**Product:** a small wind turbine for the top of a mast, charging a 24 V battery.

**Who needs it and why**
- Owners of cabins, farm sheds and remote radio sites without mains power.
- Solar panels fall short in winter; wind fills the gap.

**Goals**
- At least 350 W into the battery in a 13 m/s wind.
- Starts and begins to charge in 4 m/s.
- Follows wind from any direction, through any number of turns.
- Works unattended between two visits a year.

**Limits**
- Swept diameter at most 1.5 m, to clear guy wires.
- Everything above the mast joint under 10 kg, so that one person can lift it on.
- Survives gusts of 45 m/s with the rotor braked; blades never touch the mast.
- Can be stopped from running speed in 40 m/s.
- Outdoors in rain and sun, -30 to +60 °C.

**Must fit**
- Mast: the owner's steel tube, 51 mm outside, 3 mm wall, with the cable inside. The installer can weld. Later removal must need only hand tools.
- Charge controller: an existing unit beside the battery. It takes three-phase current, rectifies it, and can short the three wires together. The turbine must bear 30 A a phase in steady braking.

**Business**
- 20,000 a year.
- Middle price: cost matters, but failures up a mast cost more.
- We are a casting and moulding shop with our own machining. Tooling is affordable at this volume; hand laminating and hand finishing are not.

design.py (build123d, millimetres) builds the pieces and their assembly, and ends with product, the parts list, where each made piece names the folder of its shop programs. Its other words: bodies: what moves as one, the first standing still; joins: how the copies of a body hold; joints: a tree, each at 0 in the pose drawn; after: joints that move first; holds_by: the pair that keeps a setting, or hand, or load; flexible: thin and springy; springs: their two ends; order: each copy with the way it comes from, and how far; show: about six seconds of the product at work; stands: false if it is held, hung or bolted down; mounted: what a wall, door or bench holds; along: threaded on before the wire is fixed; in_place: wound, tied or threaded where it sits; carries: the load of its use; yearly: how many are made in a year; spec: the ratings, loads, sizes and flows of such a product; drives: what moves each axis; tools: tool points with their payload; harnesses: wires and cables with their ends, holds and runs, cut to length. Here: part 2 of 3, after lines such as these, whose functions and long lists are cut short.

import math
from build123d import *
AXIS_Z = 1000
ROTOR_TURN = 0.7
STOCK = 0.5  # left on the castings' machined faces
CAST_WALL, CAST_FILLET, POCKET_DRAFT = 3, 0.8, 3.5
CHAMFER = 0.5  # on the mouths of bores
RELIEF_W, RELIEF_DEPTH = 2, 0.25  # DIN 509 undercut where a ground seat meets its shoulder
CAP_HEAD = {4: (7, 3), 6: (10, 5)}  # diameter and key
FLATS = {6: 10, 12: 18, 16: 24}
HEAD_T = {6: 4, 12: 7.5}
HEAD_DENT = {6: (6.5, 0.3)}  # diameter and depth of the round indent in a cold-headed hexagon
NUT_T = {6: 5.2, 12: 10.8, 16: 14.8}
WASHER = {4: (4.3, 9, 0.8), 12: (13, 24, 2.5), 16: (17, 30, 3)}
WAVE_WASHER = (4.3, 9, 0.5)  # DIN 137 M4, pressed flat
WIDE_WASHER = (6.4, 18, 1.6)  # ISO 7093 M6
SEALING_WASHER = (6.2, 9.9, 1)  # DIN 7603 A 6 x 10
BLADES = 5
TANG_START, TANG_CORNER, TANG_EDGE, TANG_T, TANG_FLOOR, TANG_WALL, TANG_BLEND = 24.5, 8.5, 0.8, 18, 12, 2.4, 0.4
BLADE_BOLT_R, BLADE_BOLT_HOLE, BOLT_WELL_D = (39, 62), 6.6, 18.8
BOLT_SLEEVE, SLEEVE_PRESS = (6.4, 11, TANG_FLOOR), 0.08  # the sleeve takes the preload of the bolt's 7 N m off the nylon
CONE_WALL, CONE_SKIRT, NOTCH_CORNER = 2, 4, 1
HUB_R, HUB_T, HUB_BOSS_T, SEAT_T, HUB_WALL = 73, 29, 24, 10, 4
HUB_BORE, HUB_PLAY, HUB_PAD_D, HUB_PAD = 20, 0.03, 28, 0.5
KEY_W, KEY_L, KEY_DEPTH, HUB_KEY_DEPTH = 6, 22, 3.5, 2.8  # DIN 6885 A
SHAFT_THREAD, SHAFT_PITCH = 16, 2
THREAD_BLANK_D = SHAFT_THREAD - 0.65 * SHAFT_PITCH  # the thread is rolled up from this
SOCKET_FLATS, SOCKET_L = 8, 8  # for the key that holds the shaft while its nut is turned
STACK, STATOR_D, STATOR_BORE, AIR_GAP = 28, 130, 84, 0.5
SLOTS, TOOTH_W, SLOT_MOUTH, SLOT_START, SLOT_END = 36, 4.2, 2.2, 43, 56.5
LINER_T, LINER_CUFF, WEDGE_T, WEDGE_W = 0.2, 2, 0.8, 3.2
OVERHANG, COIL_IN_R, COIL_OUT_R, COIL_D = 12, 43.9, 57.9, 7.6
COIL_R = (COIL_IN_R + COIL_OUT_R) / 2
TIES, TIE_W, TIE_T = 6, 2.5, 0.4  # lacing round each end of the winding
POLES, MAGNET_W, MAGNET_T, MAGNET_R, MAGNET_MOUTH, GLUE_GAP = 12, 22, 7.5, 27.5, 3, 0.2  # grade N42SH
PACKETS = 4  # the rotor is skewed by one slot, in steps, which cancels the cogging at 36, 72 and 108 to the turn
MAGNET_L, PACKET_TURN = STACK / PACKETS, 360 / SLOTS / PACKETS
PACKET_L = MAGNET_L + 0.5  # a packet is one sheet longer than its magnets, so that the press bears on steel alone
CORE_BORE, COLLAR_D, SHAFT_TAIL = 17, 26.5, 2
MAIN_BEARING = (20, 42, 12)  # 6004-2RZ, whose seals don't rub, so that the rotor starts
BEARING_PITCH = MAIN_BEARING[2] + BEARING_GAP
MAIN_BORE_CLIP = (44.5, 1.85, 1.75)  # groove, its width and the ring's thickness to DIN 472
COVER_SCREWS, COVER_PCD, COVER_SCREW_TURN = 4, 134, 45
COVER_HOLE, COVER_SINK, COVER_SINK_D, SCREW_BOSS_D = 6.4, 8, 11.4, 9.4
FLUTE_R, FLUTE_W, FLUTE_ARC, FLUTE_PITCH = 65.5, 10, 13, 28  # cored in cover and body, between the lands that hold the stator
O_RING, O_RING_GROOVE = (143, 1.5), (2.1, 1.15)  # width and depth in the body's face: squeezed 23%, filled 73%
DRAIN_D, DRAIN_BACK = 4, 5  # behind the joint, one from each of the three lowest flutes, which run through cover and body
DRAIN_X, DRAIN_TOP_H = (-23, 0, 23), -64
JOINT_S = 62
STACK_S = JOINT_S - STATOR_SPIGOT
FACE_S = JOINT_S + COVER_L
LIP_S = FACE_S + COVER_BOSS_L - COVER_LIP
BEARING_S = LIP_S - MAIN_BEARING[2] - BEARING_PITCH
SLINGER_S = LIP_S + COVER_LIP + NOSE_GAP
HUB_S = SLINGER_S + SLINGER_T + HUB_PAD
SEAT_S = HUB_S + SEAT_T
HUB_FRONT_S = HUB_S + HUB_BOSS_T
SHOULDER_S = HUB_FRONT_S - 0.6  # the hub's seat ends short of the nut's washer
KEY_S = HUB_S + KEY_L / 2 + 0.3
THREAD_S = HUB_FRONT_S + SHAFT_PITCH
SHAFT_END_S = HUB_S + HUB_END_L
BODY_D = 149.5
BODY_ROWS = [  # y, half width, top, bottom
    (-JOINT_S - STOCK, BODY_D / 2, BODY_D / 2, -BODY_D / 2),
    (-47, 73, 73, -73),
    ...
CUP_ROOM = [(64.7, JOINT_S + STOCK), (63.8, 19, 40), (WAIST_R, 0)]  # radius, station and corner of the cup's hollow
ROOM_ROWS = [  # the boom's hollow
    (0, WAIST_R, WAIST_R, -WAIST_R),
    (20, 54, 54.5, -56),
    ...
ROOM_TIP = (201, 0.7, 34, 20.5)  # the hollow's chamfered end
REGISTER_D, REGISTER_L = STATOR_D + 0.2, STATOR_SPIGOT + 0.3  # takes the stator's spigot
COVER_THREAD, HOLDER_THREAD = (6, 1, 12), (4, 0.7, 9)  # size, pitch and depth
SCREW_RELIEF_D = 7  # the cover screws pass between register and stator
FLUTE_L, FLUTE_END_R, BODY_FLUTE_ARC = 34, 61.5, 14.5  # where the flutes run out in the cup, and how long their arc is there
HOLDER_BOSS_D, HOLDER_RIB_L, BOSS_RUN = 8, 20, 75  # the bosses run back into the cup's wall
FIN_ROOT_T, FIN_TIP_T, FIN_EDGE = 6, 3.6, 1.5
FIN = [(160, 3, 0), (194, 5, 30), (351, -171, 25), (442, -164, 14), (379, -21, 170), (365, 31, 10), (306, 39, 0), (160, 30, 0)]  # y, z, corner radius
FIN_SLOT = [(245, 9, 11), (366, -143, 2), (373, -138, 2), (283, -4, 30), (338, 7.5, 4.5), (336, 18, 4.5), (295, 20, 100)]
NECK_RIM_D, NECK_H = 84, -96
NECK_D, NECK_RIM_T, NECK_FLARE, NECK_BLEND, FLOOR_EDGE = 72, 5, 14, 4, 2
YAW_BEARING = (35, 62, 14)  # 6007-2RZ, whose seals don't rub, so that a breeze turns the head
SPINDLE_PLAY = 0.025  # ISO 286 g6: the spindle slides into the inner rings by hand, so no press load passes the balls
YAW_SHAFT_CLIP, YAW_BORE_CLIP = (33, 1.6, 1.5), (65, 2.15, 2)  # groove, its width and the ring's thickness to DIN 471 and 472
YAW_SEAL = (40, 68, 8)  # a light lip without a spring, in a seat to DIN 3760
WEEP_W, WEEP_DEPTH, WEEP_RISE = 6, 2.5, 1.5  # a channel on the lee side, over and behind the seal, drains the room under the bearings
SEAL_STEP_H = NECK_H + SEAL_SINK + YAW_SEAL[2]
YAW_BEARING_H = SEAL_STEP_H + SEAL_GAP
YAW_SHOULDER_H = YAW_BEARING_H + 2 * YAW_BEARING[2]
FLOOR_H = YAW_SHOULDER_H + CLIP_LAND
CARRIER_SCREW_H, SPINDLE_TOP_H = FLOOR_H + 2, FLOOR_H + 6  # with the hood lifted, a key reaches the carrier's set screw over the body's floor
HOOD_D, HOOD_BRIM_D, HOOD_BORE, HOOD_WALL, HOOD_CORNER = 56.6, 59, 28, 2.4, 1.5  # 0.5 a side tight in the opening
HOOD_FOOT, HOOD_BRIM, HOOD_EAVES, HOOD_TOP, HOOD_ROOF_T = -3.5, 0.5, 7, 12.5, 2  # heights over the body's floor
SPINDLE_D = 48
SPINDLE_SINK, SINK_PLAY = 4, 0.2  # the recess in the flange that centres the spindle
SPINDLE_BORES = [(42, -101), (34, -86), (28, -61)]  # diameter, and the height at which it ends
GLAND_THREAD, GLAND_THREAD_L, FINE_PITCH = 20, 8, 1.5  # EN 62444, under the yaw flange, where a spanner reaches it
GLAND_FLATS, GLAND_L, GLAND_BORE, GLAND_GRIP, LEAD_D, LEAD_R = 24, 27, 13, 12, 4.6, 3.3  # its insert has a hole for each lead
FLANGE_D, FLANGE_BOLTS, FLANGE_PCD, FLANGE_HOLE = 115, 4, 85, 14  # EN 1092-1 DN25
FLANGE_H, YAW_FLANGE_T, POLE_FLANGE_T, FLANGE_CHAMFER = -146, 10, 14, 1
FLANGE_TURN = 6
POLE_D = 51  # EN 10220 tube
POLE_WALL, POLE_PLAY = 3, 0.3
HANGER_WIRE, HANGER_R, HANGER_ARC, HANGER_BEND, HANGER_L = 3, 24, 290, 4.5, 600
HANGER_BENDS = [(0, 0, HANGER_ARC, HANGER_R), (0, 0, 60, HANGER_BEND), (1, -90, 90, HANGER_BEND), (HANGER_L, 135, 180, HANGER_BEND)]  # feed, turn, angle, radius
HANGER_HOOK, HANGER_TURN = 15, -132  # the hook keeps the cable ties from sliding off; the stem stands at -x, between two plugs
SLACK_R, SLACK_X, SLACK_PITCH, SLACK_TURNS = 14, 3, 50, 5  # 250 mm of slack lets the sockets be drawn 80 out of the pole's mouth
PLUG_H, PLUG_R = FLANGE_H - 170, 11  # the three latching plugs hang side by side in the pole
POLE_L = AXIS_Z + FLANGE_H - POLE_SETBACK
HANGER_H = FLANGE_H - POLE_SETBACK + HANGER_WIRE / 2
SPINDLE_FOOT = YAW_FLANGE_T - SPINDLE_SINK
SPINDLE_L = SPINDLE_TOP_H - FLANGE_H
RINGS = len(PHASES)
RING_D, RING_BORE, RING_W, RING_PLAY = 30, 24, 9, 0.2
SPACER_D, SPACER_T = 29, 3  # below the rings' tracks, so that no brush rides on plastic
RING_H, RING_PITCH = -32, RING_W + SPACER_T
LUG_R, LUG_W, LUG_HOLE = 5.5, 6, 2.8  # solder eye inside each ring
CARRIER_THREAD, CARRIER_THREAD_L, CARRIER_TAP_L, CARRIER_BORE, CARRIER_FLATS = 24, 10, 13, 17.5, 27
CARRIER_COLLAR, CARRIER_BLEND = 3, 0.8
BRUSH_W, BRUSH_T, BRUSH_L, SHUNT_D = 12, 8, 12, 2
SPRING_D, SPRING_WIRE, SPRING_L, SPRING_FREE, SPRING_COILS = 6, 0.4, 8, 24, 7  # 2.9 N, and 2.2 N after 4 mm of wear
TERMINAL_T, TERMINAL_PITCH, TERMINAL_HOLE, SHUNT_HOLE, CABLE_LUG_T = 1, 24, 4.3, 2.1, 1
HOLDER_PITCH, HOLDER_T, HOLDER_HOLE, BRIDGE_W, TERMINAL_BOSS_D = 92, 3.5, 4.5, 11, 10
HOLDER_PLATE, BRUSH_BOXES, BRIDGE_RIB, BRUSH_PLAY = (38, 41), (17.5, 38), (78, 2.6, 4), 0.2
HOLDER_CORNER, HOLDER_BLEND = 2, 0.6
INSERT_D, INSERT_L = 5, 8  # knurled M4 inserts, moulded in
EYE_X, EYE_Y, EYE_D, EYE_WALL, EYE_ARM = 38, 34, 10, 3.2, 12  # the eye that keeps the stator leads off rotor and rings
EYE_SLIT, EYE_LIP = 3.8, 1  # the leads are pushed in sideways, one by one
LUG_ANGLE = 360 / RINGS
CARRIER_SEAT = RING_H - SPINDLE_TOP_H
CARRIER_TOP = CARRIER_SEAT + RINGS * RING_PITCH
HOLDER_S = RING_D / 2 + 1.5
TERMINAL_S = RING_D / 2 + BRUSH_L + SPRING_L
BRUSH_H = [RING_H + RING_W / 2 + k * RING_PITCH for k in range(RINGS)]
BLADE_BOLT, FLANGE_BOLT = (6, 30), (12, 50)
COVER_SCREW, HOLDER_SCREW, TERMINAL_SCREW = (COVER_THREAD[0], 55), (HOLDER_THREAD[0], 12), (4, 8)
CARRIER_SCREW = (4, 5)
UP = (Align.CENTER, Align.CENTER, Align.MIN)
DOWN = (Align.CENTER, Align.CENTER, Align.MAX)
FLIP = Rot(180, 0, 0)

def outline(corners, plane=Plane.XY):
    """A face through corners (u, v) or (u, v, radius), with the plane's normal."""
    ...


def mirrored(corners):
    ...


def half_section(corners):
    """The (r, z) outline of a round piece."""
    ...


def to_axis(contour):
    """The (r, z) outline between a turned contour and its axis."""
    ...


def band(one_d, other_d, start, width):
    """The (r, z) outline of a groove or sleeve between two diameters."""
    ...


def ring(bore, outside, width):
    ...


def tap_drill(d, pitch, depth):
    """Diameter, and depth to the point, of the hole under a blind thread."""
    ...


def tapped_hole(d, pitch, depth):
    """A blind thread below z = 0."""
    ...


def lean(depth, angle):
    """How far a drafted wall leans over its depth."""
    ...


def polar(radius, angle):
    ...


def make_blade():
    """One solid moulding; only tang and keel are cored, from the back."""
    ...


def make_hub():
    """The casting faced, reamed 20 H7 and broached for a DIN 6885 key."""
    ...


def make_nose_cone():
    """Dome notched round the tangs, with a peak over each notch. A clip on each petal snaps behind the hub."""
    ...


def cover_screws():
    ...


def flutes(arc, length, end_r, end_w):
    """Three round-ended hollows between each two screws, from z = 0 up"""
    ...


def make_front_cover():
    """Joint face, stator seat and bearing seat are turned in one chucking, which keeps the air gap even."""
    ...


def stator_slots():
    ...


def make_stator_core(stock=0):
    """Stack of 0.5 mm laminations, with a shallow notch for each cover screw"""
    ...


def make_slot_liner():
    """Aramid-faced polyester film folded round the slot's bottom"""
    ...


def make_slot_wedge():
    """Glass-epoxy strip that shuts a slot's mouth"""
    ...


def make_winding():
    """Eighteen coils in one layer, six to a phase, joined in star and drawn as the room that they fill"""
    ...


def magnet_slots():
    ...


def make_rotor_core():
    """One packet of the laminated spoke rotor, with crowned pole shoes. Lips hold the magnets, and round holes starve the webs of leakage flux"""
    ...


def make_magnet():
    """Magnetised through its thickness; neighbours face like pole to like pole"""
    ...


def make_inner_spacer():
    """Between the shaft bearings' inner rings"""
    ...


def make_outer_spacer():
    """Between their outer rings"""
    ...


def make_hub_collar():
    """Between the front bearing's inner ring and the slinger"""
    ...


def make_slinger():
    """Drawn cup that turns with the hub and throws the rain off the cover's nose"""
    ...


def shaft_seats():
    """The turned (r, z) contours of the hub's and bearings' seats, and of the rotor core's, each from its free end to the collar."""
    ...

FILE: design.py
def make_shaft():
    """Knurled core seat, collar, ground bearing seat, keyed hub seat and rolled M16 end. The stator's back is z = 0"""
    nose, tail = shaft_seats()
    bearing, key, neck, thread, end = (s - STACK_S for s in (BEARING_S, KEY_S, SHOULDER_S, THREAD_S, SHAFT_END_S))
    blank, crest = THREAD_BLANK_D / 2, SHAFT_THREAD / 2
    with BuildPart() as shaft:
        revolve(to_axis(tail + nose[::-1] + [(blank, neck), (blank, thread), (crest, thread), (crest, end - 1), (blank, end - 1), (blank - 1, end)]), Axis.Z)
        revolve(band(MAIN_BEARING[0] - 2 * RELIEF_DEPTH, COLLAR_D, bearing, RELIEF_W), Axis.Z, mode=Mode.SUBTRACT)
        revolve(band(CORE_BORE - 2 * RELIEF_DEPTH, COLLAR_D, STACK, -RELIEF_W), Axis.Z, mode=Mode.SUBTRACT)
        with BuildSketch(Plane.ZX.offset(HUB_BORE / 2 - KEY_DEPTH)):
            with Locations((key, 0)):
                SlotOverall(KEY_L, KEY_W)
        extrude(amount=KEY_W, mode=Mode.SUBTRACT)
        with BuildSketch(Plane.XY.offset(end)):
            RegularPolygon(SOCKET_FLATS / 2, 6, major_radius=False)
        extrude(amount=-SOCKET_L, mode=Mode.SUBTRACT)
    return shaft.part


# ---------------------------------------------------------------- body

def body_section(y, half, top, bottom):
    with BuildSketch(Plane((0, y, (top + bottom) / 2), x_dir=(0, 0, 1), z_dir=(0, 1, 0)), mode=Mode.PRIVATE) as section:
        Ellipse((top - bottom) / 2, half)
    return section.sketch.face()


def holder_screws(outward=0):
    return Locations(*[(side * (HOLDER_PITCH / 2 + outward), BRUSH_H[1]) for side in (1, -1)])


def body_outside():
    """Generator cup, yaw neck, boom, and a slotted fin that thins toward its tip. The origin is where the two axes cross."""
    rim, neck, foot = NECK_RIM_D / 2, NECK_D / 2, NECK_H - STOCK
    with BuildPart() as fin:
        extrude(outline(FIN, Plane.YZ), FIN_ROOT_T, both=True)
        extrude(outline(FIN_SLOT, Plane.YZ), FIN_ROOT_T, both=True, mode=Mode.SUBTRACT)
        size = fin.part.bounding_box()
        side = [(FIN_TIP_T / 2, size.min.Z - 1), (FIN_ROOT_T / 2, size.max.Z + 1)]
        extrude(outline(side + mirrored(side), Plane.XZ), -size.max.Y - 1, mode=Mode.INTERSECT)
        fillet(fin.faces().sort_by(SortBy.AREA)[-2:].edges(), FIN_EDGE)
    with BuildPart() as outside:
        loft([body_section(*row) for row in BODY_ROWS])
        revolve(half_section([(0, foot), (rim, foot), (rim, NECK_H + NECK_RIM_T, 3), (neck, NECK_H + NECK_FLARE, 3), (neck, RING_H), (0, RING_H)]), Axis.Z)
        fillet(outside.edges(Select.NEW), NECK_BLEND)
        add(fin.part)
    return outside.part


def body_room():
    """The hollow behind the cup's mouth, with bosses for the cover and the brush holder"""
    mouth, hollows = Plane.XZ.offset(JOINT_S + STOCK), flutes(BODY_FLUTE_ARC, FLUTE_L, FLUTE_END_R, FLUTE_W - 1)
    core, point = tap_drill(*COVER_THREAD)
    with BuildPart() as lead:  # cored for the tapping drill
        revolve(to_axis([(SCREW_RELIEF_D / 2 - 0.3, 0), (SCREW_RELIEF_D / 2 - 0.6, 0.5 - REGISTER_L), (core / 2 - 0.2, 0.5 - REGISTER_L),
                         (core / 2 - 0.65, 0.5 - REGISTER_L - point)]), Axis.Z)
    with BuildPart() as floor:  # over the yaw bearings, drafted toward the mouth
        with BuildSketch(Plane.XY.offset(FLOOR_H).rotated((1, 0, 0))):
            SlotCenterPoint((0, NECK_D / 2), (0, 0), NECK_D)
        extrude(amount=-NECK_D)
        fillet(floor.faces().sort_by(Axis.Z)[-1].edges(), FLOOR_EDGE)
    with BuildPart() as room:
        loft([body_section(*row) for row in ROOM_ROWS])
        loft([body_section(*ROOM_ROWS[-1]), body_section(*ROOM_TIP)])
        revolve(Plane((0, 0, 0), x_dir=(0, 0, 1), z_dir=(0, -1, 0)) * to_axis(CUP_ROOM), Axis.Y)
        with Locations(mouth):
            add(hollows, rotation=(180, 0, 0))
        add(floor.part, mode=Mode.SUBTRACT)
        fillet(room.edges(Select.NEW), CAST_FILLET)
        with BuildSketch(mouth.offset(-REGISTER_L)):
            with cover_screws():
                Circle(SCREW_BOSS_D / 2)
        extrude(amount=-BOSS_RUN, taper=-0.7, mode=Mode.SUBTRACT)
        with Locations(mouth), cover_screws():
            add(lead.part)
        with BuildSketch(Plane.XZ.offset(HOLDER_S)):
            with holder_screws():
                Circle(HOLDER_BOSS_D / 2)
            with holder_screws(outward=HOLDER_RIB_L / 2):
                Rectangle(HOLDER_RIB_L, CAST_WALL)
        extrude(amount=-BOSS_RUN, taper=-0.7, mode=Mode.SUBTRACT)
        roots = room.edges().filter_by(GeomType.BSPLINE).filter_by_position(Axis.Z, BRUSH_H[1] - CAST_WALL, BRUSH_H[1] + CAST_WALL)
        fillet(roots.filter_by_position(Axis.Y, -HOLDER_S, BOSS_RUN), CAST_FILLET)
    return room.part


def neck_room():
    """The neck's bore as cast"""
    seat, seal = YAW_BEARING[1] / 2 - STOCK, YAW_SEAL[1] / 2 - STOCK
    foot, step, shoulder = NECK_H - STOCK, SEAL_STEP_H - STOCK, YAW_SHOULDER_H - STOCK
    with BuildPart() as room:
        revolve(to_axis([(seal + 0.2, foot), (seal - 0.2, step, CAST_FILLET), (seat + 0.2, step), (seat - 0.6, shoulder, CAST_FILLET), (seat - 2.5, shoulder),
                         (seat - 3, shoulder + 12)]), Axis.Z)
    return room.part


def neck_bore():
    """The (r, z) contour of the seats for the lip seal and two 6007 bearings, from the neck's face up."""
    seat, seal = YAW_BEARING[1] / 2, YAW_SEAL[1] / 2
    return [(seal + CHAMFER, NECK_H), (seal, NECK_H + CHAMFER), (seal, SEAL_STEP_H),
            (seat + CHAMFER, SEAL_STEP_H), (seat, SEAL_STEP_H + CHAMFER), (seat, YAW_SHOULDER_H)]


def make_body():
    """One die casting, bored for the stator's spigot, the lip seal and the yaw bearings, grooved for the O-ring, and cut for drains and weep."""
    o_ring_groove = ring(O_RING[0], O_RING[0] + 2 * O_RING_GROOVE[0], O_RING_GROOVE[1])
    outside, rooms = body_outside(), [body_room(), neck_room()]
    groove, groove_w, _ = YAW_BORE_CLIP
    weep = YAW_SEAL[1] / 2 + WEEP_DEPTH
    cover_thread, holder_thread = tapped_hole(*COVER_THREAD), tapped_hole(*HOLDER_THREAD)
    with BuildPart() as body:
        add(outside)
        for room in rooms:
            add(room, mode=Mode.SUBTRACT)
        with Locations(Plane.XZ.offset(JOINT_S)):
            Cylinder(BODY_D, 2 * STOCK, align=UP, mode=Mode.SUBTRACT)
            Cylinder(REGISTER_D / 2, REGISTER_L, align=DOWN, mode=Mode.SUBTRACT)
            Cone(REGISTER_D / 2, REGISTER_D / 2 + CHAMFER, CHAMFER, align=DOWN, mode=Mode.SUBTRACT)
            add(o_ring_groove, rotation=(180, 0, 0), mode=Mode.SUBTRACT)
        with Locations(*[(x, DRAIN_BACK - JOINT_S, DRAIN_TOP_H) for x in DRAIN_X]):
            Cylinder(DRAIN_D / 2, BODY_D - STATOR_D, align=DOWN, mode=Mode.SUBTRACT)
        with Locations(Plane.XZ.offset(JOINT_S - REGISTER_L)), cover_screws():
            Cylinder(SCREW_RELIEF_D / 2, REGISTER_L, align=UP, mode=Mode.SUBTRACT)
            add(cover_thread, mode=Mode.SUBTRACT)
        with Locations(Plane.XZ.offset(HOLDER_S)), holder_screws():
            add(holder_thread, mode=Mode.SUBTRACT)
        revolve(band(0, 2 * NECK_D, NECK_H, -2 * STOCK), Axis.Z, mode=Mode.SUBTRACT)
        revolve(to_axis(neck_bore()), Axis.Z, mode=Mode.SUBTRACT)
        revolve(band(0, groove, YAW_BEARING_H, -groove_w), Axis.Z, mode=Mode.SUBTRACT)
        with BuildSketch(Plane.XY.offset(NECK_H)), Locations((0, weep / 2)):
            SlotOverall(weep, WEEP_W, rotation=90)
        extrude(amount=SEAL_STEP_H + WEEP_RISE - NECK_H, mode=Mode.SUBTRACT)
    return body.part


def hood_room():
    """The (r, z) contour of the hood's inside, from its foot to its lip."""
    wall, lip = HOOD_D / 2 - HOOD_WALL, HOOD_BORE / 2
    return [(wall, HOOD_FOOT), (wall - CHAMFER, HOOD_EAVES - HOOD_ROOF_T / 2, HOOD_CORNER), (lip, HOOD_TOP - HOOD_ROOF_T), (lip, HOOD_TOP)]


def make_bearing_hood():
    """Its lip stretches over the slip rings and ends in the carrier's waist, under their overhang. The body's floor is z = 0"""
    skirt, brim = HOOD_D / 2, HOOD_BRIM_D / 2
    outside = [(skirt - CHAMFER, HOOD_EAVES, HOOD_CORNER + HOOD_ROOF_T), (skirt - CHAMFER / 2, HOOD_BRIM + HOOD_ROOF_T, CHAMFER), (brim, HOOD_BRIM + HOOD_ROOF_T / 2),
               (brim, HOOD_BRIM), (skirt, HOOD_BRIM), (skirt, HOOD_FOOT + 1), (skirt - 1, HOOD_FOOT)]
    with BuildPart() as hood:
        revolve(half_section(hood_room() + outside), Axis.Z)
    return hood.part


# ---------------------------------------------------------------- yaw shaft and mast

def spindle_seats():
    """The (r, z) contour of the spindle's bearing seat and seal land, from its top to the full diameter."""
    base, land, seat = SPINDLE_D / 2, YAW_SEAL[0] / 2, (YAW_BEARING[0] - SPINDLE_PLAY) / 2
    neck, bearing, top = (h - FLANGE_H for h in (NECK_H, YAW_BEARING_H, SPINDLE_TOP_H))
    return [(seat - 0.3, top), (seat, top - 0.8), (seat, bearing), (land - 0.5, bearing), (land, bearing - 1.5), (land, neck - 0.5),
            (base - 1, neck - 0.5), (base, neck - 1.5)]


def spindle_well():
    """The (r, z) contour of the two wide bores in the spindle's foot"""
    (wide, low), (narrow, high) = ((d / 2, h - FLANGE_H) for d, h in SPINDLE_BORES[:2])
    return [(wide + CHAMFER, SPINDLE_FOOT), (wide, SPINDLE_FOOT + CHAMFER), (wide, low), (narrow, low), (narrow, high)]


def make_yaw_spindle():
    """Hollow spindle, tapped M24 x 1.5 for the ring carrier and M4 for its set screw. The flange joint is z = 0."""
    bearing, shoulder, top = (h - FLANGE_H for h in (YAW_BEARING_H, YAW_SHOULDER_H, SPINDLE_TOP_H))
    groove, groove_w, _ = YAW_SHAFT_CLIP
    with BuildPart() as spindle:
        revolve(to_axis([*spindle_seats(), (SPINDLE_D / 2, SPINDLE_FOOT + CHAMFER), (SPINDLE_D / 2 - CHAMFER, SPINDLE_FOOT)]), Axis.Z)
        revolve(band(YAW_BEARING[0] - 2 * RELIEF_DEPTH, SPINDLE_D, bearing, RELIEF_W), Axis.Z, mode=Mode.SUBTRACT)
        revolve(band(groove, SPINDLE_D, shoulder, groove_w), Axis.Z, mode=Mode.SUBTRACT)
        # Way for the leads
        revolve(to_axis(spindle_well()), Axis.Z, mode=Mode.SUBTRACT)
        Cylinder(SPINDLE_BORES[2][0] / 2, SPINDLE_BORES[2][1] - FLANGE_H, align=UP, mode=Mode.SUBTRACT)
        Cylinder((CARRIER_THREAD - FINE_PITCH) / 2, top, align=UP, mode=Mode.SUBTRACT)
        revolve(band(0, CARRIER_THREAD, top, -CARRIER_TAP_L), Axis.Z, mode=Mode.SUBTRACT)
        with Locations(Plane.XZ), Locations((0, CARRIER_SCREW_H - FLANGE_H)):
            Cylinder(CARRIER_SCREW[0] / 2, SPINDLE_D, align=UP, mode=Mode.SUBTRACT)
    return spindle.part


def flange_holes():
    return PolarLocations(FLANGE_PCD / 2, FLANGE_BOLTS)


def flange(thickness, bore):
    """Plate flange to the EN 1092-1 DN25 pattern."""
    with BuildPart() as plate:
        Cylinder(FLANGE_D / 2, thickness, align=UP)
        chamfer(plate.edges().filter_by(GeomType.CIRCLE), FLANGE_CHAMFER)
        Hole(bore / 2)
        with flange_holes():
            Hole(FLANGE_HOLE / 2)
    return plate.part


def make_yaw_flange():
    """Recessed for the spindle's foot, and tapped M20 x 1.5 for the gland."""
    plate = flange(YAW_FLANGE_T, GLAND_THREAD)
    with BuildPart() as yaw_flange:
        add(plate)
        revolve(band(0, SPINDLE_D + SINK_PLAY, SPINDLE_FOOT, SPINDLE_SINK), Axis.Z, mode=Mode.SUBTRACT)
    return yaw_flange.part


def make_pole_flange():
    return flange(POLE_FLANGE_T, POLE_D + POLE_PLAY)


def make_pole():
    """The top length of the mast."""
    return ring(POLE_D - 2 * POLE_WALL, POLE_D, POLE_L)


def hanger_path():
    """The wire's centre line: an open ring about z, a stem down the pole's wall, and a hook."""
    at, heading, toward, edges = Vector(HANGER_R, 0, 0), Vector(0, 1, 0), Vector(-1, 0, 0), []
    for feed, turn, angle, radius in HANGER_BENDS:
        if feed:
            edges.append(Edge.make_line(at, at + heading * feed))
        toward = toward.rotate(Axis((0, 0, 0), heading), turn)
        centre, about = at + heading * feed + toward * radius, Axis((0, 0, 0), heading.cross(toward))
        edges.append(Edge.make_three_point_arc(*(centre - toward.rotate(about, a) * radius for a in (0, angle / 2, angle))))
        at, heading, toward = edges[-1] @ 1, heading.rotate(about, angle), toward.rotate(about, angle)
    return Wire([*edges, Edge.make_line(at, at + heading * HANGER_HOOK)])


def make_cable_hanger():
    """Hangs in the pole's mouth and carries the pole cable below its plugs and its slack"""
    path = hanger_path()
    with BuildPart() as hanger:
        with BuildSketch(Plane.XZ), Locations((HANGER_R, 0)):
            Circle(HANGER_WIRE / 2)
        sweep(path=path)
    return hanger.part


# ---------------------------------------------------------------- slip ring and brush gear

def carrier_room():
    """The carrier's bore, and a slit down to each ring for its lug"""
    half = LUG_W / 2 + 0.1
    side = [(CARRIER_BORE / 2 - 1, half), (RING_BORE / 2 - 1.2, half), (RING_BORE / 2 + 1, half + 1.5)]
    with BuildPart(mode=Mode.PRIVATE) as room:
        revolve(to_axis([(CARRIER_BORE / 2, -CARRIER_THREAD_L), (CARRIER_BORE / 2 + 1.2, CARRIER_TOP)]), Axis.Z)
        for k in range(RINGS):
            floor = CARRIER_SEAT + k * RING_PITCH
            slit = outline(side + [(r, -y) for r, y in reversed(side)], Plane.XY.offset(floor).rotated((0, 0, LUG_ANGLE * k)))
            extrude(slit, CARRIER_TOP - floor, taper=-0.7)
    return room.part


def carrier_outside():
    """Thread, a collar with two spanner flats, the waist, the rings' seat and their sleeve"""
    sleeve, collar, screw, waist = (RING_BORE - RING_PLAY) / 2, SPACER_D / 2, CARRIER_THREAD / 2, RING_BORE / 2 + CHAMFER
    with BuildPart() as outside:
        revolve(to_axis([(screw - 1, -CARRIER_THREAD_L), (screw, 1 - CARRIER_THREAD_L), (screw, 0),
                         (collar, 0), (collar, CARRIER_COLLAR),
                         (waist, CARRIER_COLLAR + CHAMFER, CARRIER_BLEND), (waist, CARRIER_SEAT - CARRIER_COLLAR, CARRIER_BLEND),
                         (collar, CARRIER_SEAT - CARRIER_COLLAR + CHAMFER), (collar, CARRIER_SEAT),
                         (sleeve, CARRIER_SEAT), (sleeve, CARRIER_TOP)]), Axis.Z)
        with PolarLocations(CARRIER_FLATS / 2, 2):
            Box(collar, RING_D, 2 * CARRIER_COLLAR, align=(Align.MIN, Align.CENTER, Align.MIN), mode=Mode.SUBTRACT)
    return outside.part


def make_ring_carrier():
    """Insulating sleeve that screws into the spindle. The spindle's top is z = 0"""
    outside, room = carrier_outside(), carrier_room()
    with BuildPart() as carrier:
        add(outside)
        add(room, mode=Mode.SUBTRACT)
    return carrier.part


def make_slip_ring():
    """The lug keys it to the carrier and takes the lead in its eye"""
    with BuildPart() as slip:
        with BuildSketch() as section:
            Circle(RING_D / 2)
            Circle(RING_BORE / 2, mode=Mode.SUBTRACT)
            with Locations((LUG_R, 0)):
                Circle(LUG_W / 2)
                Rectangle(RING_BORE / 2 - LUG_R + 1, LUG_W, align=(Align.MIN, Align.CENTER))
                Circle(LUG_HOLE / 2, mode=Mode.SUBTRACT)
            fillet([v for v in section.vertices() if math.isclose(math.hypot(v.X, v.Y), RING_BORE / 2)], 0.4)
        extrude(amount=RING_W)
    return slip.part


def make_ring_spacer():
    """Insulates one ring from the next"""
    return ring(RING_BORE, SPACER_D, SPACER_T)


def terminal_screws():
    return GridLocations(TERMINAL_PITCH, RING_PITCH, 2, RINGS)


def boss_hollow():
    """Cores a terminal boss out from the holder's back up to its insert"""
    with BuildPart(mode=Mode.PRIVATE) as hollow:
        Cone(INSERT_D / 2, INSERT_D / 2 - 0.2, TERMINAL_S - HOLDER_S - INSERT_L, align=UP)
    return hollow.part


def make_brush_holder():
    """Three brush boxes on a bridge that spans the body. Its back is z = 0"""
    depth, insert, hollow = TERMINAL_S - HOLDER_S, make_insert(), boss_hollow()
    with BuildPart() as holder:
        with BuildSketch():
            SlotCenterToCenter(HOLDER_PITCH, BRIDGE_W)
            RectangleRounded(*HOLDER_PLATE, 5)
            with Locations((EYE_X, EYE_Y)):
                Circle(EYE_D / 2 + EYE_WALL)
                Rectangle(EYE_ARM, EYE_Y, align=(Align.CENTER, Align.MAX))
            offset(amount=HOLDER_CORNER)
            offset(amount=-HOLDER_CORNER)
        extrude(amount=HOLDER_T, taper=1)
        with BuildSketch():
            SlotOverall(*BRIDGE_RIB[:2])
        extrude(amount=HOLDER_T + BRIDGE_RIB[2], taper=1)
        with BuildSketch():
            RectangleRounded(*BRUSH_BOXES, 2)
        extrude(amount=depth - 0.5, taper=1)
        with terminal_screws():
            Cone(TERMINAL_BOSS_D / 2, TERMINAL_BOSS_D / 2 - 0.3, depth, align=UP)
        roots = holder.faces().filter_by(Plane.XY).sort_by(Axis.Z)[1].inner_wires().edges()
        fillet(roots + holder.edges().filter_by(GeomType.ELLIPSE), HOLDER_BLEND)
        with terminal_screws():
            add(hollow, mode=Mode.SUBTRACT)
            with Locations((0, 0, depth)):
                add(insert, mode=Mode.SUBTRACT)
                Hole(TERMINAL_SCREW[0] / 2)
        with BuildSketch():
            with GridLocations(0, RING_PITCH, 1, RINGS):
                Rectangle(BRUSH_W + BRUSH_PLAY, BRUSH_T + BRUSH_PLAY)
        extrude(amount=depth, taper=-0.5, mode=Mode.SUBTRACT)
        with GridLocations(HOLDER_PITCH, 0, 2, 1):
            Hole(HOLDER_HOLE / 2)
        with BuildSketch() as eye:
            with Locations((EYE_X, EYE_Y)):
                Circle(EYE_D / 2)
                Rectangle(EYE_SLIT, EYE_D, align=(Align.CENTER, Align.MIN))
            fillet(eye.vertices().filter_by_position(Axis.Y, EYE_Y + 1, EYE_Y + EYE_D / 2), EYE_LIP)
        extrude(amount=HOLDER_T, taper=-1, mode=Mode.SUBTRACT)
    return holder.part


def make_brush_terminal():
    """Shuts a brush box and seats its spring; the shunt is soldered in the middle hole"""
    with BuildPart() as terminal:
        with BuildSketch():
            SlotCenterToCenter(TERMINAL_PITCH, RING_W)
            Circle(SHUNT_HOLE / 2, mode=Mode.SUBTRACT)
            with GridLocations(TERMINAL_PITCH, 0, 2, 1):
                Circle(TERMINAL_HOLE / 2, mode=Mode.SUBTRACT)
        extrude(amount=TERMINAL_T)
    return terminal.part


def make_brush_spring():
    """Seated between brush and terminal, round the shunt"""
    return ring(SPRING_D - 2 * SPRING_WIRE, SPRING_D, SPRING_L)


# ---------------------------------------------------------------- bought parts

def make_brush():
    """Copper-graphite block; its braided shunt is coiled inside the spring, with slack for the wear. The slip ring's axis is y."""
    back, cord = RING_D / 2 + BRUSH_L, SHUNT_D / 2
    with BuildPart() as brush:
        Box(BRUSH_W, BRUSH_T, back, align=UP)
        Cylinder(RING_D / 2, BRUSH_T, rotation=(90, 0, 0), mode=Mode.SUBTRACT)
        with BuildLine() as coil:
            Helix(SPRING_L / 2, SPRING_L, 1.3, center=(0, 0, back - 1.5))
        with BuildSketch(Plane(coil.line @ 0, z_dir=coil.line % 0)):
            Circle(cord)
        sweep(is_frenet=True)
        with Locations((0, 0, TERMINAL_S + TERMINAL_T + 0.5)):
            Cylinder(cord, TERMINAL_T + 3.5, align=DOWN)
    return brush.part


def bearing_rings(bore, outside, width):
    """Inner and outer ring of a closed ball bearing to ISO 15."""
    split_r, corner = (bore + 0.32 * (outside - bore)) / 2, 0.6
    rings = []
    for seat, race in ((bore / 2, split_r), (outside / 2, split_r + 0.25)):
        with BuildPart() as part:
            revolve(half_section([(seat, 0, corner), (race, 0), (race, width), (seat, width, corner)]), Axis.Z)
        rings.append(part.part)
    return rings


def circlip(sizes, width):
    """Retaining ring with two eyes: width is positive on a shaft and negative in a bore."""
    groove, _, thickness = sizes
    radius, eye = groove / 2, math.copysign(abs(width) / 2 + 0.6, width)
    spread = math.degrees((abs(eye) + 1) / radius)
    with BuildPart() as clip:
        with BuildSketch():
            Circle(max(radius, radius + width))
            Circle(min(radius, radius + width), mode=Mode.SUBTRACT)
            add(outline([(0, 0), polar(groove, -spread), polar(groove, spread)]), mode=Mode.SUBTRACT)
            with Locations(*[polar(radius + 1.05 * eye, a) for a in (spread, -spread)]):
                Circle(abs(eye))
                Circle(1, mode=Mode.SUBTRACT)
        extrude(amount=thickness)
    return clip.part


def make_yaw_seal():
    lip, outside, width = YAW_SEAL[0] / 2, YAW_SEAL[1] / 2, YAW_SEAL[2]
    with BuildPart() as seal:
        revolve(half_section([(lip + 1, 0), (outside, 0), (outside, width), (outside - 2, width), (outside - 2, 2), (lip + 3, 2), (lip + 3, width - 1),
                              (lip + 1, width - 1), (lip, width - 2), (lip, width - 2.5), (lip + 1, 3)]), Axis.Z)
    return seal.part


def make_o_ring():
    with BuildPart() as o_ring:
        Torus(sum(O_RING) / 2, O_RING[1] / 2)
    return o_ring.part


def make_coil_tie():
    """A loop of lacing tape round the winding's end, where a coil's head is highest. The stack's face is z = 0."""
    inside, outside, shoulder, crown = COIL_IN_R, COIL_OUT_R, OVERHANG - COIL_D / 2 - 1, COIL_D / 3
    loop = [(inside, LINER_CUFF), (outside, LINER_CUFF), (outside, shoulder, 3), (COIL_R + crown, OVERHANG, 3), (COIL_R - crown, OVERHANG, 3), (inside, shoulder, 3)]
    with BuildPart() as tie:
        with BuildSketch(Plane.XZ):
            add(outline(loop))
            offset(amount=TIE_T)
            add(outline(loop), mode=Mode.SUBTRACT)
        extrude(amount=TIE_W / 2, both=True)
    return tie.part


def make_key():
    with BuildPart() as key:
        with BuildSketch(Plane.ZX):
            SlotOverall(KEY_L, KEY_W)
        extrude(amount=KEY_W)
    return key.part


def hexagon(flats, height):
    """A hexagon with both ends chamfered, standing on z = 0."""
    face, rim = 0.45 * flats, 0.6 * flats
    edge = lean(rim - face, 30)
    with BuildPart(mode=Mode.PRIVATE) as head:
        with BuildSketch():
            RegularPolygon(flats / 2, 6, major_radius=False)
        extrude(amount=height)
        revolve(to_axis([(face, 0), (rim, edge), (rim, height - edge), (face, height)]), Axis.Z, mode=Mode.INTERSECT)
    return head.part


def shank(d, length):
    return half_section([(0, 0), (d / 2, 0), (d / 2, 0.5 - length), (d / 2 - 0.5, -length), (0, -length)])


def hex_bolt(d, length):
    with BuildPart() as bolt:
        add(hexagon(FLATS[d], HEAD_T[d]))
        revolve(shank(d, length), Axis.Z)
        if d in HEAD_DENT:
            revolve(band(0, HEAD_DENT[d][0], HEAD_T[d], -HEAD_DENT[d][1]), Axis.Z, mode=Mode.SUBTRACT)
    return bolt.part


def lock_nut(d):
    with BuildPart() as nut:
        add(hexagon(FLATS[d], NUT_T[d]))
        with Locations((0, 0, NUT_T[d])):
            Cone(0.47 * FLATS[d], 0.4 * FLATS[d], 0.3 * d, align=UP)
        Hole(d / 2)
    return nut.part


def cap_screw(d, length):
    head_d, key = CAP_HEAD[d]
    with BuildPart() as screw:
        Cylinder(head_d / 2, d, align=UP)
        chamfer(screw.edges().sort_by(Axis.Z)[-1], 0.09 * d)
        revolve(shank(d, length), Axis.Z)
        with BuildSketch(Plane.XY.offset(d)):
            RegularPolygon(key / 2, 6, major_radius=False)
        extrude(amount=-0.55 * d, mode=Mode.SUBTRACT)
    return screw.part


def set_screw(d, length):
    with BuildPart() as screw:
        revolve(shank(d, length), Axis.Z)
        with BuildSketch():
            RegularPolygon(d / 4, 6, major_radius=False)
        extrude(amount=-d / 2, mode=Mode.SUBTRACT)
    return screw.part


def make_insert():
    with BuildPart() as insert:
        Cylinder(INSERT_D / 2, INSERT_L, align=DOWN)
        revolve(band(INSERT_D - 0.5, INSERT_D, -INSERT_L / 2 - 0.5, 1), Axis.Z, mode=Mode.SUBTRACT)
        Hole(TERMINAL_SCREW[0] / 2)
    return insert.part


def make_gland():
    """Body, cap nut and three-hole insert, drawn as one and tightened."""
    neck, cap = hexagon(GLAND_FLATS, 5), hexagon(GLAND_FLATS, 11)
    with BuildPart() as gland:
        revolve(to_axis([(GLAND_THREAD / 2, -GLAND_THREAD_L), (GLAND_THREAD / 2, 9), (11.5, 9), (11.5, GLAND_L, 5)]), Axis.Z)
        add(neck)
        with Locations((0, 0, 8)):
            add(cap)
        revolve(band(0, GLAND_BORE, -GLAND_THREAD_L, GLAND_THREAD_L + GLAND_L - GLAND_GRIP), Axis.Z, mode=Mode.SUBTRACT)
        with PolarLocations(LEAD_R, RINGS):
            Hole(LEAD_D / 2)
    return gland.part


# ---------------------------------------------------------------- places

def on_axis(station, height=0):
    """+z upwind and +y up, on the rotor's axis or a height above it."""
    return Pos(0, -station, AXIS_Z + height) * Rot(90, 0, 0)


def on_rotor(station, blade=0):
    return on_axis(station) * Rot(0, 0, ROTOR_TURN - 360 / BLADES * blade)


def on_pole(height, turn=0):
    return Pos(0, 0, AXIS_Z + height) * Rot(0, 0, turn)


def rotor_packets():
    return [on_rotor(STACK_S + STACK - (PACKETS - k) * PACKET_L) * Rot(0, 0, k * PACKET_TURN) for k in range(PACKETS)]


def blade_bolts(station):
    return [on_rotor(station, k) * Pos(0, r) for k in range(BLADES) for r in BLADE_BOLT_R]


def on_terminals(lift):
    """Over each brush terminal's plain end, and then over the end that takes the lead's lug."""
    return [on_axis(TERMINAL_S + TERMINAL_T + lug + lift, h) * Pos(side * TERMINAL_PITCH / 2, 0) for side, lug in ((-1, 0), (1, CABLE_LUG_T)) for h in BRUSH_H]


def coil_ties():
    return [end * place for end in (on_axis(STACK_S + STACK) * Rot(0, 0, 180 / SLOTS), on_axis(STACK_S) * Rot(0, 0, 180 / SLOTS) * FLIP)
            for place in PolarLocations(0, TIES)]


def flange_bolts(height):
    return [on_pole(height, FLANGE_TURN) * place for place in flange_holes()]


if __name__ == "__main__":
    blade, blade_sleeve, blade_washer = make_blade(), ring(*BOLT_SLEEVE), ring(*WIDE_WASHER)
    rotor_core, magnet, liner, wedge, tie = make_rotor_core(), make_magnet(), make_slot_liner(), make_slot_wedge(), make_coil_tie()
    slip_ring, spacer, brush, spring, terminal = make_slip_ring(), make_ring_spacer(), make_brush(), make_brush_spring(), make_brush_terminal()
    main_inner, main_outer = bearing_rings(*MAIN_BEARING)
    yaw_inner, yaw_outer = bearing_rings(*YAW_BEARING)
    blade_bolt, blade_nut, flange_bolt, flange_nut = hex_bolt(*BLADE_BOLT), lock_nut(BLADE_BOLT[0]), hex_bolt(*FLANGE_BOLT), lock_nut(FLANGE_BOLT[0])

    cover_screw, holder_screw, terminal_screw, insert = cap_screw(*COVER_SCREW), cap_screw(*HOLDER_SCREW), cap_screw(*TERMINAL_SCREW), make_insert()
    washer, wave_washer, sealing_washer = {d: ring(*sizes) for d, sizes in WASHER.items()}, ring(*WAVE_WASHER), ring(*SEALING_WASHER)
    assembly = Compound(children=[
        Pos(0, 0, 0) * make_pole(),  # Pole-1
        on_pole(FLANGE_H - POLE_FLANGE_T, FLANGE_TURN) * make_pole_flange(),  # Pole flange-1
        on_pole(HANGER_H, HANGER_TURN) * make_cable_hanger(),  # Cable hanger-1
        *[place * FLIP * flange_bolt for place in flange_bolts(FLANGE_H - POLE_FLANGE_T - WASHER[12][2])],  # Flange bolt
        *[place * FLIP * washer[12] for place in flange_bolts(FLANGE_H - POLE_FLANGE_T)],  # Flange washer
        *[place * washer[12] for place in flange_bolts(FLANGE_H + YAW_FLANGE_T)],  # Flange washer
        *[place * flange_nut for place in flange_bolts(FLANGE_H + YAW_FLANGE_T + WASHER[12][2])],  # Flange nut
        on_pole(FLANGE_H, FLANGE_TURN) * make_yaw_flange(),  # Yaw flange-1
        on_pole(FLANGE_H) * make_yaw_spindle(),  # Yaw spindle-1
        on_pole(FLANGE_H) * FLIP * make_gland(),  # Cable gland-1
        on_pole(SEAL_STEP_H) * FLIP * make_yaw_seal(),  # Yaw seal-1
        *[on_pole(YAW_BEARING_H + k * YAW_BEARING[2]) * yaw_inner for k in range(2)],  # Yaw bearing inner
        *[on_pole(YAW_BEARING_H + k * YAW_BEARING[2]) * yaw_outer for k in range(2)],  # Yaw bearing outer
        on_pole(YAW_BEARING_H) * FLIP * circlip(YAW_BORE_CLIP, -5),  # Neck circlip-1
        on_pole(YAW_SHOULDER_H, -90) * circlip(YAW_SHAFT_CLIP, 3.5),  # Spindle circlip-1
        on_pole(SPINDLE_TOP_H) * make_ring_carrier(),  # Ring carrier-1
        on_axis(CARRIER_THREAD / 2 + CARRIER_SCREW[1], CARRIER_SCREW_H) * set_screw(*CARRIER_SCREW),  # Carrier screw-1
        *[on_pole(RING_H + k * RING_PITCH, LUG_ANGLE * k) * slip_ring for k in range(RINGS)],  # Slip ring
        *[on_pole(RING_H + k * RING_PITCH + RING_W) * spacer for k in range(RINGS)],  # Ring spacer
        on_pole(0) * make_body(),  # Body-1
        on_pole(FLOOR_H) * make_bearing_hood(),  # Bearing hood-1
        on_axis(HOLDER_S, BRUSH_H[1]) * make_brush_holder(),  # Brush holder-1
        *[on_axis(HOLDER_S + HOLDER_T) * place * washer[4] for place in holder_screws()],  # Holder washer
        *[on_axis(HOLDER_S + HOLDER_T + WASHER[4][2]) * place * wave_washer for place in holder_screws()],  # Holder wave washer
        *[on_axis(HOLDER_S + HOLDER_T + WASHER[4][2] + WAVE_WASHER[2]) * place * holder_screw for place in holder_screws()],  # Holder screw
        *[on_axis(0, h) * brush for h in BRUSH_H],  # Brush
        *[on_axis(TERMINAL_S - SPRING_L, h) * spring for h in BRUSH_H],  # Brush spring
        *[on_axis(TERMINAL_S, h) * terminal for h in BRUSH_H],  # Brush terminal
        *[on_axis(TERMINAL_S, h) * Pos(side * TERMINAL_PITCH / 2, 0) * insert for side in (-1, 1) for h in BRUSH_H],  # Terminal insert
        *[place * wave_washer for place in on_terminals(0)],  # Terminal washer
        *[place * terminal_screw for place in on_terminals(WAVE_WASHER[2])],  # Terminal screw
        on_axis(JOINT_S) * make_front_cover(),  # Front cover-1
        on_axis(JOINT_S - O_RING_GROOVE[1] / 2) * make_o_ring(),  # Cover O-ring-1
        *[on_axis(FACE_S - COVER_SINK) * place * sealing_washer for place in cover_screws()],  # Cover washer
        *[on_axis(FACE_S - COVER_SINK + SEALING_WASHER[2]) * place * cover_screw for place in cover_screws()],  # Cover screw
        on_axis(STACK_S) * make_stator_core(),  # Stator core-1
        *[on_axis(STACK_S - LINER_CUFF) * place * liner for place in stator_slots()],  # Slot liner
        *[on_axis(STACK_S - LINER_CUFF) * place * Pos(SLOT_START, 0) * wedge for place in stator_slots()],  # Slot wedge
        on_axis(STACK_S) * make_winding(),  # Winding-1
        *[place * tie for place in coil_ties()],  # Coil tie
        *[on_axis(BEARING_S + k * BEARING_PITCH) * main_inner for k in range(2)],  # Shaft bearing inner
        *[on_axis(BEARING_S + k * BEARING_PITCH) * main_outer for k in range(2)],  # Shaft bearing outer
        on_axis(BEARING_S + MAIN_BEARING[2]) * make_inner_spacer(),  # Inner spacer-1
        on_axis(BEARING_S + MAIN_BEARING[2]) * make_outer_spacer(),  # Outer spacer-1
        on_axis(BEARING_S) * FLIP * circlip(MAIN_BORE_CLIP, -4),  # Cover circlip-1
        on_rotor(LIP_S) * make_hub_collar(),  # Hub collar-1
        on_rotor(SLINGER_S) * make_slinger(),  # Slinger-1
        on_rotor(STACK_S) * Rot(0, 0, 180) * make_shaft(),  # Shaft-1
        *[packet * rotor_core for packet in rotor_packets()],  # Rotor core
        *[packet * place * magnet for packet in rotor_packets() for place in magnet_slots()],  # Magnet
        on_rotor(KEY_S) * Rot(0, 0, 180) * Pos(0, HUB_BORE / 2 - KEY_DEPTH) * make_key(),  # Hub key-1
        on_rotor(HUB_FRONT_S) * washer[SHAFT_THREAD],  # Hub washer-1
        on_rotor(HUB_S) * make_hub(),  # Hub-1
        on_rotor(HUB_FRONT_S + WASHER[SHAFT_THREAD][2]) * lock_nut(SHAFT_THREAD),  # Shaft nut-1
        *[on_rotor(SEAT_S, k) * blade for k in range(BLADES)],  # Blade
        *[place * blade_sleeve for place in blade_bolts(SEAT_S)],  # Blade sleeve
        *[place * blade_washer for place in blade_bolts(SEAT_S + TANG_FLOOR)],  # Blade washer
        *[place * blade_bolt for place in blade_bolts(SEAT_S + TANG_FLOOR + WIDE_WASHER[2])],  # Blade bolt
        *[place * FLIP * blade_nut for place in blade_bolts(SEAT_S - HUB_WALL)],  # Blade nut
        on_rotor(HUB_S - CONE_SKIRT) * make_nose_cone(),  # Nose cone-1
    ])


# ---------------------------------------------------------------- product

def copies(name, count, first=1):
    return [f"{name}-{k}" for k in range(first, first + count)]


def made(name, material, finish, **more):
    return {name: {"folder": name.lower().replace(" ", "_"), "material": material, "finish": finish, **more}}


def screw_name(standard, d, length):
    return f"{standard} M{d}x{length}"


def put(what, way, travel):
    return {"put": [what] if isinstance(what, str) else what, "from": way, "travel": travel}


def thread(male, d, pitch, start, end):
    return {"male": male, "d": d, "pitch": pitch, "from": [0, 0, start], "to": [0, 0, end]}


def spot(x, station, height):
    return [x, -station, AXIS_Z + height]


def round_pole(radius, k, height):
    return [*polar(radius, LUG_ANGLE * k), AXIS_Z + height]


def plug(k, out):
    return {"by": "MC4", "at": round_pole(PLUG_R, k, PLUG_H), "out": out, "row": [1, 0, 0], "keyed": "not keyed: the phases may be joined in any order"}


def slack_coil(top):
    """Points along the pole cable's coil, which lies against the wall across from the hanger's stem."""
    return [spot(SLACK_X + x, -y, top - SLACK_PITCH * k / 4) for k in range(4 * SLACK_TURNS + 1) for x, y in [polar(SLACK_R, 90 * k + 90)]]


def bearing(name, k):
    return [f"{name} bearing inner-{k}", f"{name} bearing outer-{k}"]


UPWIND, DOWNWIND, ABOVE, BELOW = [0, -1, 0], [0, 1, 0], [0, 0, 1], [0, 0, -1]
BLADE_WAYS = [[x, 0, z] for x, z in (polar(1, 90 + ROTOR_TURN - 360 / BLADES * k) for k in range(BLADES))]
WHITE_PAINT = "#f4f4f0 paint"  # polyester powder coat
BLACK_PLATE = "blackened steel"  # black-passivated zinc
LEAD = "AWG12 silicone red"
HEAD_GRAMS, MAST_GRAMS = 8600, 4200
STORM_NEWTONS, STORM_R = 90, 305  # on one standing blade at 50 m/s, and the radius at which it acts

product = {
    "name": "Five-blade 400 W wind turbine",
    "yearly": 20000,
    "pieces": {
        **made("Blade", "PA6-GF30", "#f6f4e8 plastic"),  # a UV-stabilised grade
        **made("Hub", "aluminium A380", "aluminium"),
        **made("Nose cone", "ASA", "#f6f6f0 plastic"),
        **made("Shaft", "stainless steel 304", "stainless steel",
               threads=[thread(True, SHAFT_THREAD, SHAFT_PITCH, THREAD_S - STACK_S, SHAFT_END_S - STACK_S)]),
        **made("Rotor core", "electrical steel M400-50A", "steel"),
        **made("Magnet", "magnet NdFeB", "nickel"),
        **made("Stator core", "electrical steel M400-50A", "steel"),
        **made("Slot liner", "aramid-faced polyester film", "#efe6cc plastic", flexible=True),  # class F
        **made("Slot wedge", "glass-epoxy laminate G11", "#b9b56a plastic"),  # class F, bare
        **made("Winding", "copper winding", "copper"),
        **made("Inner spacer", "sintered steel", "steel"),
        **made("Outer spacer", "sintered steel", "steel"),
        **made("Hub collar", "sintered stainless steel", "stainless steel"),
        **made("Slinger", "stainless steel 304", "stainless steel"),
        **made("Front cover", "aluminium A380", WHITE_PAINT),
        **made("Body", "aluminium A380", WHITE_PAINT),
        **made("Bearing hood", "rubber EPDM", "black rubber"),
        **made("Yaw spindle", "mild steel S235", BLACK_PLATE, threads=[thread(False, CARRIER_THREAD, FINE_PITCH, SPINDLE_L, SPINDLE_L - CARRIER_TAP_L)]),
        **made("Yaw flange", "mild steel S235", BLACK_PLATE, threads=[thread(False, GLAND_THREAD, FINE_PITCH, 0, SPINDLE_FOOT)]),
        **made("Ring carrier", "PBT-GF30 V0", "black plastic", threads=[thread(True, CARRIER_THREAD, FINE_PITCH, 0, -CARRIER_THREAD_L)]),
        **made("Slip ring", "sintered bronze", "bronze"),
        **made("Ring spacer", "PBT-GF30 V0", "black plastic"),
        **made("Brush holder", "PBT-GF30 V0", "black plastic"),
        **made("Brush spring", "stainless steel 304", "stainless steel"),
        **made("Brush terminal", "brass C260", "tin"),
        **made("Pole flange", "mild steel S235", "#d8d6d0 paint"),
        **made("Pole", "mild steel S235", "#f4f5f7 paint"),
        **made("Cable hanger", "stainless steel 304", "stainless steel"),
        "Blade sleeve": {"bought": "compression limiter for M6, 6.4x11x12", "material": "aluminium 6061-T6", "finish": "aluminium", "grams": 2},
        "Blade bolt": {"bought": screw_name("ISO4017", *BLADE_BOLT), "finish": "stainless steel"},
        "Blade washer": {"bought": "large washer ISO 7093 6.4x18x1.6", "material": "stainless steel 304", "finish": "stainless steel", "grams": 2.8},
        "Blade nut": {"bought": "ISO7040 M6", "finish": "stainless steel"},
        "Shaft nut": {"bought": "ISO7040 M16"},
        "Hub washer": {"bought": "ISO7089 M16"},
        "Hub key": {"bought": "parallel key DIN 6885 A 6x6x22", "material": "steel C45", "finish": "steel", "grams": 6},
        "Shaft bearing inner": {"bought": "BEARING 6004"},  # 6004-2RZ C3, drawn as two plain rings
        "Shaft bearing outer": {"bought": "BEARING 6004"},
        "Cover circlip": {"bought": "circlip DIN 472 42x1.75", "material": "spring steel", "finish": "blackened steel", "grams": 6, "flexible": True},
        "Coil tie": {"bought": "braided polyester lacing tape 2.5x0.4, class F", "material": "fabric", "finish": "#e6d9a8 plastic", "grams": 0.1},  # varnished braid
        "Cover O-ring": {"bought": f"ORING {O_RING[0]}x{O_RING[1]}", "material": "rubber NBR", "finish": "black rubber"},
        "Cover washer": {"bought": "sealing washer DIN 7603 A 6x10x1", "material": "aluminium 1050-H14", "finish": "aluminium", "grams": 0.13},
        "Cover screw": {"bought": screw_name("ISO4762", *COVER_SCREW), "finish": "stainless steel"},  # with a DIN 267-28 locking patch
        "Yaw bearing inner": {"bought": "BEARING 6007"},  # 6007-2RZ C3, drawn as two plain rings
        "Yaw bearing outer": {"bought": "BEARING 6007"},
        "Spindle circlip": {"bought": "circlip DIN 471 35x1.5", "material": "spring steel", "finish": "blackened steel", "grams": 4, "flexible": True},
        "Neck circlip": {"bought": "circlip DIN 472 62x2", "material": "spring steel", "finish": "blackened steel", "grams": 12, "flexible": True},
        "Yaw seal": {"bought": "shaft seal VC 40x68x8 NBR, springless", "material": "rubber NBR", "finish": "black rubber", "grams": 28},
        "Carrier screw": {"bought": screw_name("ISO4026", *CARRIER_SCREW), "finish": "zinc steel"},  # with a DIN 267-28 locking patch
        "Cable gland": {"bought": "cable gland M20x1.5 with sealing insert 3x5", "material": "PA6", "finish": "black plastic", "grams": 12,
                        "threads": [thread(True, GLAND_THREAD, FINE_PITCH, 0, -GLAND_THREAD_L)]},
        "Brush": {"bought": "copper-graphite brush 8x12x12 with shunt, 30 A", "material": "copper graphite", "finish": "#5a4036 plastic", "grams": 6},  # bare
        "Terminal insert": {"bought": "INSERT M4x8"},
        "Terminal screw": {"bought": screw_name("ISO4762", *TERMINAL_SCREW), "finish": "zinc steel"},
        "Terminal washer": {"bought": "DIN137 M4"},
        "Holder screw": {"bought": screw_name("ISO4762", *HOLDER_SCREW), "finish": "zinc steel"},
        "Holder washer": {"bought": "ISO7089 M4"},
        "Holder wave washer": {"bought": "DIN137 M4"},
        "Flange bolt": {"bought": screw_name("ISO4017", *FLANGE_BOLT), "finish": "zinc steel"},
        "Flange washer": {"bought": "ISO7089 M12", "finish": "zinc steel"},
        "Flange nut": {"bought": "ISO7040 M12", "finish": "zinc steel"},
    },
    "bodies": {
        "mast": ["Pole-1"],
        "head": ["Body-1", "Bearing hood-1", "Yaw seal-1", "Neck circlip-1", *copies("Yaw bearing outer", 2), "Brush holder-1", *copies("Holder screw", 2),
                 *copies("Holder washer", 2), *copies("Holder wave washer", 2), *copies("Terminal washer", 2 * RINGS),
                 *copies("Brush", RINGS), *copies("Brush spring", RINGS), *copies("Brush terminal", RINGS), *copies("Terminal insert", 2 * RINGS), *copies("Terminal screw", 2 * RINGS),
                 "Front cover-1", "Cover O-ring-1", *copies("Cover washer", COVER_SCREWS), *copies("Cover screw", COVER_SCREWS), "Cover circlip-1", *copies("Shaft bearing outer", 2),
                 "Outer spacer-1", "Stator core-1", "Winding-1", *copies("Slot liner", SLOTS), *copies("Slot wedge", SLOTS), *copies("Coil tie", 2 * TIES)],
        "rotor": ["Shaft-1", *copies("Rotor core", PACKETS), *copies("Magnet", PACKETS * POLES), *copies("Shaft bearing inner", 2), "Inner spacer-1", "Hub collar-1", "Slinger-1",
                  "Hub key-1", "Hub washer-1", "Hub-1", "Shaft nut-1", *copies("Blade", BLADES), *copies("Blade sleeve", 2 * BLADES),
                  *copies("Blade washer", 2 * BLADES), *copies("Blade bolt", 2 * BLADES), *copies("Blade nut", 2 * BLADES), "Nose cone-1"],
    },
